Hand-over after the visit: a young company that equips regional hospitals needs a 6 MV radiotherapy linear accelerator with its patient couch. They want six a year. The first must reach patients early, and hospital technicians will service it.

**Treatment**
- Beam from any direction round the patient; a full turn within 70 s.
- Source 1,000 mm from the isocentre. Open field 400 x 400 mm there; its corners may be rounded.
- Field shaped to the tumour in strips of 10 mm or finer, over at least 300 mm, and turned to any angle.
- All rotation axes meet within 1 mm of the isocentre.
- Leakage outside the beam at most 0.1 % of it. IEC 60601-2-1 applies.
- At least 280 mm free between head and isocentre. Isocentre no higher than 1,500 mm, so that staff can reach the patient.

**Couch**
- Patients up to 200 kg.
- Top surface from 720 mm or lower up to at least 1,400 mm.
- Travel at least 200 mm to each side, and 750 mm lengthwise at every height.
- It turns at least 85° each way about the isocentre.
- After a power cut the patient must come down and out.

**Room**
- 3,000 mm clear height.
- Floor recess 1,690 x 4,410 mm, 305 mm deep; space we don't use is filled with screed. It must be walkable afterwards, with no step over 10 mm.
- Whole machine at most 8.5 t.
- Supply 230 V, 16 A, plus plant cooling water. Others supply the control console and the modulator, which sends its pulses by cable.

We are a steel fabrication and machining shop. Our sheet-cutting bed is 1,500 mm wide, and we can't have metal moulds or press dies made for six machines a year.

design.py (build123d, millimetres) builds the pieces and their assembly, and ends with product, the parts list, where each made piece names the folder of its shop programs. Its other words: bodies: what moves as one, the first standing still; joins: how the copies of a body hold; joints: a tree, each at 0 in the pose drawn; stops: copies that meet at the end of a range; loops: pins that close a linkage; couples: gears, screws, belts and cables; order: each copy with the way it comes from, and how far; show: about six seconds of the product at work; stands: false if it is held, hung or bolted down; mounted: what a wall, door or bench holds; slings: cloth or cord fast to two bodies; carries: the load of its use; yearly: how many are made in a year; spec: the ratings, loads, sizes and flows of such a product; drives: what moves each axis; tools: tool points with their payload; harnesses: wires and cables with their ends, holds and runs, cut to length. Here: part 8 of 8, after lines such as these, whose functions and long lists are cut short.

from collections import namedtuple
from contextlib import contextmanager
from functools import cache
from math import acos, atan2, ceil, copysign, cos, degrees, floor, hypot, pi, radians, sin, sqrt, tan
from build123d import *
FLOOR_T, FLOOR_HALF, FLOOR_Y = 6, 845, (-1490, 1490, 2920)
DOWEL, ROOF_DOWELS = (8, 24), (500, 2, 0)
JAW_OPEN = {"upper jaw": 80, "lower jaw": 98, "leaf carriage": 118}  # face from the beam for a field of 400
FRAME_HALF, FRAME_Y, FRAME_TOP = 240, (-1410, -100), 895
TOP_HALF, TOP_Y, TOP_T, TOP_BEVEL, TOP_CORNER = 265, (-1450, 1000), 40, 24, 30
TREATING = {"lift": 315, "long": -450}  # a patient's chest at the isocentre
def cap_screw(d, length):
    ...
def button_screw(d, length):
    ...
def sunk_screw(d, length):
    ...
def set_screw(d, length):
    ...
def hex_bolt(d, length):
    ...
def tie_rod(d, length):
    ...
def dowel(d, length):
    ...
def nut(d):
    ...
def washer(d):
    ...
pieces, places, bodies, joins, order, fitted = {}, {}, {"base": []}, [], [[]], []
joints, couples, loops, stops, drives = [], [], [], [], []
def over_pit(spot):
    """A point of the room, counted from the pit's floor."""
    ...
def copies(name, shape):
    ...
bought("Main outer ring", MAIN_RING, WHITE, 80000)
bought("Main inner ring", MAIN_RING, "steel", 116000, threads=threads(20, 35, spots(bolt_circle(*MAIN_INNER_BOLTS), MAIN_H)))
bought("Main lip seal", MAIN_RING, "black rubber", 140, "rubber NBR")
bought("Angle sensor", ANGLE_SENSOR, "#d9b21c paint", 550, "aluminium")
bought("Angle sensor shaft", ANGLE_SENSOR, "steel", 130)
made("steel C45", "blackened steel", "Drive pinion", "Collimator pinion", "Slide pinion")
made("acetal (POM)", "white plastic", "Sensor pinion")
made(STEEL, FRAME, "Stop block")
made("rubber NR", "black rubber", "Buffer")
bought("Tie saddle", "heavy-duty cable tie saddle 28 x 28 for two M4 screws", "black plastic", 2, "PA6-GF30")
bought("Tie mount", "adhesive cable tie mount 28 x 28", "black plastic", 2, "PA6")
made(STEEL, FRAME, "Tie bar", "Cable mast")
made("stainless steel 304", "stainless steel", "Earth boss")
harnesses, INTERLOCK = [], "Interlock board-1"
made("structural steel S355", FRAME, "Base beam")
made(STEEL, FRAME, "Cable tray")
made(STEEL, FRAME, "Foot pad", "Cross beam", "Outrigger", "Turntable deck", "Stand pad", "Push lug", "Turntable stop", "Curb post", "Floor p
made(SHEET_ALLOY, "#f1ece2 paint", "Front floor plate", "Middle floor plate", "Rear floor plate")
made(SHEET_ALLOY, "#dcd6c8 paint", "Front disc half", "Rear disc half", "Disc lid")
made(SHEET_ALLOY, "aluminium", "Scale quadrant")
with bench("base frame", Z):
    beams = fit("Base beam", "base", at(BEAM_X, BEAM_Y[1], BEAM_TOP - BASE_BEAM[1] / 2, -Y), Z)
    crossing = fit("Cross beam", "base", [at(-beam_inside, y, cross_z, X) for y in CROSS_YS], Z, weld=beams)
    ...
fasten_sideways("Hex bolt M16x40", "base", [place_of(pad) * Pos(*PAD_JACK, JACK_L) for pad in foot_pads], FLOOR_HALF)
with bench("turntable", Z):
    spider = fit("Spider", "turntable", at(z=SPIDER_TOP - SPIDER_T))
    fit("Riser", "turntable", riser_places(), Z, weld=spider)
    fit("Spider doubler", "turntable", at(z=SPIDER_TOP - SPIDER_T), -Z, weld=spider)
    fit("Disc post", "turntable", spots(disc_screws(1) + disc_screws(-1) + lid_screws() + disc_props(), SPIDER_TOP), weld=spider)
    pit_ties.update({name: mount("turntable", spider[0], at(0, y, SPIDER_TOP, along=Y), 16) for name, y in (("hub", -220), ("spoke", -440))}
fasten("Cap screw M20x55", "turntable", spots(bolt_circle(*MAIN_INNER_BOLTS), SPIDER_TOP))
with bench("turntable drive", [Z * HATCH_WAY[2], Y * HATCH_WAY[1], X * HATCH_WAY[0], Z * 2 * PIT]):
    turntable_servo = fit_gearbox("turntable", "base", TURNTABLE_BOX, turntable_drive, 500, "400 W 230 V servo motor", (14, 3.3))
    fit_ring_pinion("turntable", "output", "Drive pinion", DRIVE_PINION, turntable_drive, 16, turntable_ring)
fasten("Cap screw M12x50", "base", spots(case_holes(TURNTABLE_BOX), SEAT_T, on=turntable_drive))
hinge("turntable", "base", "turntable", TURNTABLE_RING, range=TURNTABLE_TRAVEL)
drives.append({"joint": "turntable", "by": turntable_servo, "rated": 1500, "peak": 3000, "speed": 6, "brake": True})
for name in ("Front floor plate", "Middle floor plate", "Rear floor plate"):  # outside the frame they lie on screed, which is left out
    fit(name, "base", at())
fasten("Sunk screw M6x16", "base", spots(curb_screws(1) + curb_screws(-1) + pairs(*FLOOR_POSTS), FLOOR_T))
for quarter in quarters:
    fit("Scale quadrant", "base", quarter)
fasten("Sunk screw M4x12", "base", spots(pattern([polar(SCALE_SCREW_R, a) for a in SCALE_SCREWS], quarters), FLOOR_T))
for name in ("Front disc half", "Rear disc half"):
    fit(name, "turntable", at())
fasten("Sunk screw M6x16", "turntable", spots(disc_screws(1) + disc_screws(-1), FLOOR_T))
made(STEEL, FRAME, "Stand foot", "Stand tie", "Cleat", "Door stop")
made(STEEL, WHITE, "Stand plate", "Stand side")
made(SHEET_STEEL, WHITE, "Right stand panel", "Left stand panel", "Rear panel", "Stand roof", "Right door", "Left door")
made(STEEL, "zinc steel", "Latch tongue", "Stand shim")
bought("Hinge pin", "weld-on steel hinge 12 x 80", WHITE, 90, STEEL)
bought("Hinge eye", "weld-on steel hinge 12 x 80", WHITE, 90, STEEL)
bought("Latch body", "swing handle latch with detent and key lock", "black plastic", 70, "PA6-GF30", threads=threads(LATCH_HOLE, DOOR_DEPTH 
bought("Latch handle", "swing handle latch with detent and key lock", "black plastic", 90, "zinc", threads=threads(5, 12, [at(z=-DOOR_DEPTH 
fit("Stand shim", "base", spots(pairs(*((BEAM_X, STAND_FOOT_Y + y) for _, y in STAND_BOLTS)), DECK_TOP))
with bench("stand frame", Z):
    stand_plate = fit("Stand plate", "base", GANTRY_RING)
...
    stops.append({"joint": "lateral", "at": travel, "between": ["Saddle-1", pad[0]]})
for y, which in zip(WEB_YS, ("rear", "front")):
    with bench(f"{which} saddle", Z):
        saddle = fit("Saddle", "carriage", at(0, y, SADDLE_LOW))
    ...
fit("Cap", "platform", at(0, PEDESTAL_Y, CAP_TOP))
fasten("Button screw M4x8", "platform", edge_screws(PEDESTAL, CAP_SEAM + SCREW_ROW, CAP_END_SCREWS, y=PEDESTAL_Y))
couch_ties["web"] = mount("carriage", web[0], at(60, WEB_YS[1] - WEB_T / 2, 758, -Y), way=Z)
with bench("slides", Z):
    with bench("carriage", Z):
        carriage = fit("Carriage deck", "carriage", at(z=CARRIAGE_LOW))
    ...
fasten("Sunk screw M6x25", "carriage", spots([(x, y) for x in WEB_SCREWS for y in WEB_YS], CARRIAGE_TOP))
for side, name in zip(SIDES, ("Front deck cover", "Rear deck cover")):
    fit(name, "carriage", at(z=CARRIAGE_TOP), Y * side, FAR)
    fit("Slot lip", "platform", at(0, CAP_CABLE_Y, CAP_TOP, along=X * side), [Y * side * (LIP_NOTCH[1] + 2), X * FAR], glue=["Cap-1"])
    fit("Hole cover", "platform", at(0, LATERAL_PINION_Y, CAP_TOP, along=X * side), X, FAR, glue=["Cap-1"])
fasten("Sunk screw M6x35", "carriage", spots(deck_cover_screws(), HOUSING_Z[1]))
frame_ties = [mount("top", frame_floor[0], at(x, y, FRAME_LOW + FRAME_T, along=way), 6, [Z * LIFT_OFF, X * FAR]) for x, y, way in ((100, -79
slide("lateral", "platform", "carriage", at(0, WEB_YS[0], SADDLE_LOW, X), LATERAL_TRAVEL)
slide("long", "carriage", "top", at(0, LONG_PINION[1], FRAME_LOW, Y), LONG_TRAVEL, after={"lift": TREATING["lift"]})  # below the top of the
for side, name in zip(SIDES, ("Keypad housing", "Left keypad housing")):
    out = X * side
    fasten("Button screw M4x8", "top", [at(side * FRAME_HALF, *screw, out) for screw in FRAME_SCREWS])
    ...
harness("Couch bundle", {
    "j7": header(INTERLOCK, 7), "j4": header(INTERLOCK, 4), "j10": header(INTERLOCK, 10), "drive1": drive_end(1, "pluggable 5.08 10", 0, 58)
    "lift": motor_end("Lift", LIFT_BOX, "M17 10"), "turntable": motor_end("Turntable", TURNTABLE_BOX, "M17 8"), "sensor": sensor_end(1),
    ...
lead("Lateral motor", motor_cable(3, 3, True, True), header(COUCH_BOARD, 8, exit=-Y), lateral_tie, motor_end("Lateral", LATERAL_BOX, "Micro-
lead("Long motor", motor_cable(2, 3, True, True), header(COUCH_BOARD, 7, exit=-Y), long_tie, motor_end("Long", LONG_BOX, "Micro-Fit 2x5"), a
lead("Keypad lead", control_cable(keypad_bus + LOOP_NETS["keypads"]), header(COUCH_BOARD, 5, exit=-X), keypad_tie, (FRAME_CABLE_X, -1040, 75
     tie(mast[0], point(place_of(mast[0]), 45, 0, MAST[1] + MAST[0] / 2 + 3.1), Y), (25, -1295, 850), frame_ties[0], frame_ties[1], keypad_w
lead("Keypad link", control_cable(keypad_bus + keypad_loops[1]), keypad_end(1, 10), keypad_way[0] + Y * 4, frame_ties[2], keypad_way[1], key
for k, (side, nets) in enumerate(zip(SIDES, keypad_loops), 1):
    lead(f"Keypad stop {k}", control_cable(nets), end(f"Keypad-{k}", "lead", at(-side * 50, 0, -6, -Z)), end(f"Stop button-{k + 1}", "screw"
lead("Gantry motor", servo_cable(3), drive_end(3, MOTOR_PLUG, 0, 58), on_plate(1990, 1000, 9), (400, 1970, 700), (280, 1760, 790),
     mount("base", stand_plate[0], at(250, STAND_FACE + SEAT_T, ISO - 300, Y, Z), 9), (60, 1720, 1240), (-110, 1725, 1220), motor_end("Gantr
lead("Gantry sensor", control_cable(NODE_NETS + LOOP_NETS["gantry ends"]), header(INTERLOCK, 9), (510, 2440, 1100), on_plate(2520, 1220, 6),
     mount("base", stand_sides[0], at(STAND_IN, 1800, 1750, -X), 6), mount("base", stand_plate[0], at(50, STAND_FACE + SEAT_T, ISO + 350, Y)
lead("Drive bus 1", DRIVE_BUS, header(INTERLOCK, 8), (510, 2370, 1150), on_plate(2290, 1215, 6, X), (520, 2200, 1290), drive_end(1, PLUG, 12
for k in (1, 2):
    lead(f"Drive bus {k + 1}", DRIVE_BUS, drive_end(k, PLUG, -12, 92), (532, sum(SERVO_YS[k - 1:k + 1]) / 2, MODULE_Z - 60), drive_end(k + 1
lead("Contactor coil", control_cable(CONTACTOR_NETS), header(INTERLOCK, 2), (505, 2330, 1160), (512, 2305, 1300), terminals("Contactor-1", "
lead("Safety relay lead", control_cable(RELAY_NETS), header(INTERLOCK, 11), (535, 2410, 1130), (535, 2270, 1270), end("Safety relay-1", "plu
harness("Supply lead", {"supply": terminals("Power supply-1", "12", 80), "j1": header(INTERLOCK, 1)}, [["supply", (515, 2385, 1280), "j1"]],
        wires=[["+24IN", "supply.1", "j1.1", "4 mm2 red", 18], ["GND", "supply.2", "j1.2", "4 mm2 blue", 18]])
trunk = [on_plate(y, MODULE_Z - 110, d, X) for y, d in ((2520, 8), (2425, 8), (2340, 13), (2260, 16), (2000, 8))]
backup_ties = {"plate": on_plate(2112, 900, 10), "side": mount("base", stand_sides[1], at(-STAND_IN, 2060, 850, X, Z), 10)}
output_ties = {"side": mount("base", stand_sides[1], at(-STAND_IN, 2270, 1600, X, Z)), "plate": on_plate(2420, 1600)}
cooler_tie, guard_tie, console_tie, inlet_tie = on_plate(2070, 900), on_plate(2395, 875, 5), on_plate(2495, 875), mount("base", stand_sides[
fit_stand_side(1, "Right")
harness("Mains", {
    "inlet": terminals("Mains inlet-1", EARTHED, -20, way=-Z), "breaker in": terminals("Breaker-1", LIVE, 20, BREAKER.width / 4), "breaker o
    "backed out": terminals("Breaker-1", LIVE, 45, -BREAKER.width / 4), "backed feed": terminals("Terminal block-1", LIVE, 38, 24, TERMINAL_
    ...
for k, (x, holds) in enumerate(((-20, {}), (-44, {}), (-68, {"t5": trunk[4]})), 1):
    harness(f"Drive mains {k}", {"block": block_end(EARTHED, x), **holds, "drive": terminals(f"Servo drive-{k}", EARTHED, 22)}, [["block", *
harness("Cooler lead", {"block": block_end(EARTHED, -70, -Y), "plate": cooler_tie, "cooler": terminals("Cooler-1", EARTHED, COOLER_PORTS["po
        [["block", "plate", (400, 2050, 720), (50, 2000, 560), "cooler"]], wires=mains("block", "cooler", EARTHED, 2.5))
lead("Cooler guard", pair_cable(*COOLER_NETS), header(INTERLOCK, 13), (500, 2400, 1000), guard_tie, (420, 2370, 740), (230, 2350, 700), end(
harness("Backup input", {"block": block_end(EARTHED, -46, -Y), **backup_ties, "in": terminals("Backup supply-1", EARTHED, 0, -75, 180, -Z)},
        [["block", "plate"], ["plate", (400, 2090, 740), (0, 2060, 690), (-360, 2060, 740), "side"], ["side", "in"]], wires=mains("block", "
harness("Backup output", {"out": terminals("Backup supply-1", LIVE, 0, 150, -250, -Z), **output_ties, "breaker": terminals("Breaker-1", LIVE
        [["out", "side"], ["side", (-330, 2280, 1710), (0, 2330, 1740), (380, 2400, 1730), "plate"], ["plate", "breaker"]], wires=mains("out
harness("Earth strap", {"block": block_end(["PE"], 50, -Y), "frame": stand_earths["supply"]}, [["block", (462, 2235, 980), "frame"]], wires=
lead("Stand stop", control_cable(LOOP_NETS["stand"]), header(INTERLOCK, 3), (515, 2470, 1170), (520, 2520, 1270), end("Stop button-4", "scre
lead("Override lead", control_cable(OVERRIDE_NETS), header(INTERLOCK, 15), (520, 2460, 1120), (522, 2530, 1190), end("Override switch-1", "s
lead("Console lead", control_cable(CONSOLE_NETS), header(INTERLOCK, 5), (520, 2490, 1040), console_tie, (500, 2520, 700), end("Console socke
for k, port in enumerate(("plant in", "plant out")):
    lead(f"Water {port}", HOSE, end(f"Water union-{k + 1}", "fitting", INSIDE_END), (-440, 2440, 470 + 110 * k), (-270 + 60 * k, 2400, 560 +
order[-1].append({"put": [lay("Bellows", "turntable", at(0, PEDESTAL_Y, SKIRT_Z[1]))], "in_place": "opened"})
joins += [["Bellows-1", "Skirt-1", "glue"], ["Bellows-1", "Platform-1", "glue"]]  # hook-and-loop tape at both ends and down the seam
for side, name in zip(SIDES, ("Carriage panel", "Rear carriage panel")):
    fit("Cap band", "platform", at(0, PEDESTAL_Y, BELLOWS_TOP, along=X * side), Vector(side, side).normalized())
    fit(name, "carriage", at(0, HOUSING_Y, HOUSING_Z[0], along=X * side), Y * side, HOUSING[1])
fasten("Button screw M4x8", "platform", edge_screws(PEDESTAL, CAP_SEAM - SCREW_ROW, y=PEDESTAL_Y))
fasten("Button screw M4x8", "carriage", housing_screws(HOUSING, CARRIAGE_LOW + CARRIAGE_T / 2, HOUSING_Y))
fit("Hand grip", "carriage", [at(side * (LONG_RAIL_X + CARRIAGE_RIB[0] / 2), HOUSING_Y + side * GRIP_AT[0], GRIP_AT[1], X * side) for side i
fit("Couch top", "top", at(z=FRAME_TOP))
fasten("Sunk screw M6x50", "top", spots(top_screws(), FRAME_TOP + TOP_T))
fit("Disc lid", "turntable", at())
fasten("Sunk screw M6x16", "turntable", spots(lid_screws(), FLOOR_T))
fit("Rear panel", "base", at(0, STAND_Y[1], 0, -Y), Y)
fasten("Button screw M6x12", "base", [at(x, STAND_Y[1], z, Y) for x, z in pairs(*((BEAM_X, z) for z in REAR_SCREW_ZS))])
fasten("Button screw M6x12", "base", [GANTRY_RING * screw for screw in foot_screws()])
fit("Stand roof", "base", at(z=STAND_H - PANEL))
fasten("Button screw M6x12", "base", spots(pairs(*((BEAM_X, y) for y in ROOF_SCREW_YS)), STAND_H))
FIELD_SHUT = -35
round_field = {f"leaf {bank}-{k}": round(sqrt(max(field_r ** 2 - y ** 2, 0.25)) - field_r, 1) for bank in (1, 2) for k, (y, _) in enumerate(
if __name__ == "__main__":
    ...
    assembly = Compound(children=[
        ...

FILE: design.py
        *copies("Button screw M5x10", button_screw(5, 10)),  # Button screw M5x10
        *copies("Button screw M5x12", button_screw(5, 12)),  # Button screw M5x12
        *copies("Button screw M5x16", button_screw(5, 16)),  # Button screw M5x16
        *copies("Button screw M6x12", button_screw(6, 12)),  # Button screw M6x12
        *copies("Button screw M6x16", button_screw(6, 16)),  # Button screw M6x16
        *copies("Cap screw M3x6", cap_screw(3, 6)),  # Cap screw M3x6
        *copies("Cap screw M3x12", cap_screw(3, 12)),  # Cap screw M3x12
        *copies("Cap screw M3x30", cap_screw(3, 30)),  # Cap screw M3x30

        *copies("Cap screw M4x12", cap_screw(4, 12)),  # Cap screw M4x12
        *copies("Cap screw M5x16", cap_screw(5, 16)),  # Cap screw M5x16
        *copies("Cap screw M5x20", cap_screw(5, 20)),  # Cap screw M5x20
        *copies("Cap screw M5x30", cap_screw(5, 30)),  # Cap screw M5x30
        *copies("Cap screw M5x35", cap_screw(5, 35)),  # Cap screw M5x35
        *copies("Cap screw M5x45", cap_screw(5, 45)),  # Cap screw M5x45
        *copies("Cap screw M5x50", cap_screw(5, 50)),  # Cap screw M5x50
        *copies("Cap screw M5x55", cap_screw(5, 55)),  # Cap screw M5x55
        *copies("Cap screw M5x60", cap_screw(5, 60)),  # Cap screw M5x60
        *copies("Cap screw M6x12", cap_screw(6, 12)),  # Cap screw M6x12
        *copies("Cap screw M6x16", cap_screw(6, 16)),  # Cap screw M6x16
        *copies("Cap screw M6x20", cap_screw(6, 20)),  # Cap screw M6x20
        *copies("Cap screw M8x20", cap_screw(8, 20)),  # Cap screw M8x20
        *copies("Cap screw M8x25", cap_screw(8, 25)),  # Cap screw M8x25
        *copies("Cap screw M8x30", cap_screw(8, 30)),  # Cap screw M8x30
        *copies("Cap screw M8x110", cap_screw(8, 110)),  # Cap screw M8x110
        *copies("Cap screw M8x35", cap_screw(8, 35)),  # Cap screw M8x35
        *copies("Cap screw M8x160", cap_screw(8, 160)),  # Cap screw M8x160
        *copies("Cap screw M10x30", cap_screw(10, 30)),  # Cap screw M10x30
        *copies("Cap screw M10x35", cap_screw(10, 35)),  # Cap screw M10x35
        *copies("Cap screw M10x50", cap_screw(10, 50)),  # Cap screw M10x50
        *copies("Cap screw M12x50", cap_screw(12, 50)),  # Cap screw M12x50
        *copies("Cap screw M12x70", cap_screw(12, 70)),  # Cap screw M12x70
        *copies("Cap screw M12x130", cap_screw(12, 130)),  # Cap screw M12x130
        *copies("Cap screw M16x55", cap_screw(16, 55)),  # Cap screw M16x55
        *copies("Cap screw M20x55", cap_screw(20, 55)),  # Cap screw M20x55
        *copies("Cap screw M20x70", cap_screw(20, 70)),  # Cap screw M20x70
        *copies("Cap screw M20x90", cap_screw(20, 90)),  # Cap screw M20x90
        *copies("Hex bolt M24x60", hex_bolt(24, 60)),  # Hex bolt M24x60
        *copies("Hex bolt M16x40", hex_bolt(16, 40)),  # Hex bolt M16x40
        *copies("Dowel 8x24", dowel(*DOWEL)),  # Dowel 8x24
        *copies("Nut M16", nut(16)),  # Nut M16
        *copies("Nut M24", nut(24)),  # Nut M24
        *copies("Set screw M5x6", set_screw(5, 6)),  # Set screw M5x6
        *copies("Set screw M5x8", set_screw(5, 8)),  # Set screw M5x8
        *copies("Set screw M5x12", set_screw(5, 12)),  # Set screw M5x12
        *copies("Set screw M6x16", set_screw(6, 16)),  # Set screw M6x16
        *copies("Set screw M8x16", set_screw(8, 16)),  # Set screw M8x16
        *copies("Sunk screw M4x12", sunk_screw(4, 12)),  # Sunk screw M4x12
        *copies("Sunk screw M5x16", sunk_screw(5, 16)),  # Sunk screw M5x16
        *copies("Sunk screw M5x30", sunk_screw(5, 30)),  # Sunk screw M5x30
        *copies("Sunk screw M6x16", sunk_screw(6, 16)),  # Sunk screw M6x16
        *copies("Sunk screw M6x25", sunk_screw(6, 25)),  # Sunk screw M6x25
        *copies("Sunk screw M6x35", sunk_screw(6, 35)),  # Sunk screw M6x35
        *copies("Sunk screw M6x50", sunk_screw(6, 50)),  # Sunk screw M6x50
        *copies("Sunk screw M6x55", sunk_screw(6, 55)),  # Sunk screw M6x55
        *copies("Sunk screw M10x30", sunk_screw(10, 30)),  # Sunk screw M10x30
        *copies("Tie rod M16x480", tie_rod(16, 480)),  # Tie rod M16x480
        *copies("Tie rod M24x470", tie_rod(24, 470)),  # Tie rod M24x470
        *copies("Washer M5", washer(5)),  # Washer M5
        *copies("Washer M6", washer(6)),  # Washer M6
        *copies("Washer M12", washer(12)),  # Washer M12
        *copies("Washer M16", washer(16)),  # Washer M16
        *copies("Washer M24", washer(24)),  # Washer M24
    ])

product = {
    "name": "6 MV radiotherapy linear accelerator with patient couch",
    "yearly": 6,
    "pieces": pieces,
    "bodies": bodies,
    "joins": joins,
    "joints": joints,
    "stops": stops,
    "loops": loops,
    "couples": couples,
    "slings": [["Bellows-1", "turntable", "platform"]],  # it folds in pleats
    "drives": drives,
    "harnesses": harnesses,
    "tools": [{"on": "Couch top-1", "at": over_pit((0, 0, FRAME_TOP + TOP_T)), "payload_kg": 200}],
    "carries": [{"on": ["Couch top-1"], "newtons": 2000}],
    "order": order[0],
    "stands": False,
    "mounted": foot_pads,
    "show": [
        {"move": {**TREATING, "lateral": 80, "turntable": 60}, "seconds": 1.7},
        {"move": {"turntable": 0, "lateral": 0, "collimator": 45, **{f"{stage} {k}": FIELD_SHUT for stage in JAW_OPEN for k in (1, 2)}}, "seconds": 1.3},
        {"move": {"gantry": 180, "collimator": -45, **round_field}, "seconds": 3, "steady": True},
    ],
    "spec": {"grams": 6750000, "volts": 230, "size": [2 * FLOOR_HALF, None, None], "flows": flows},
}
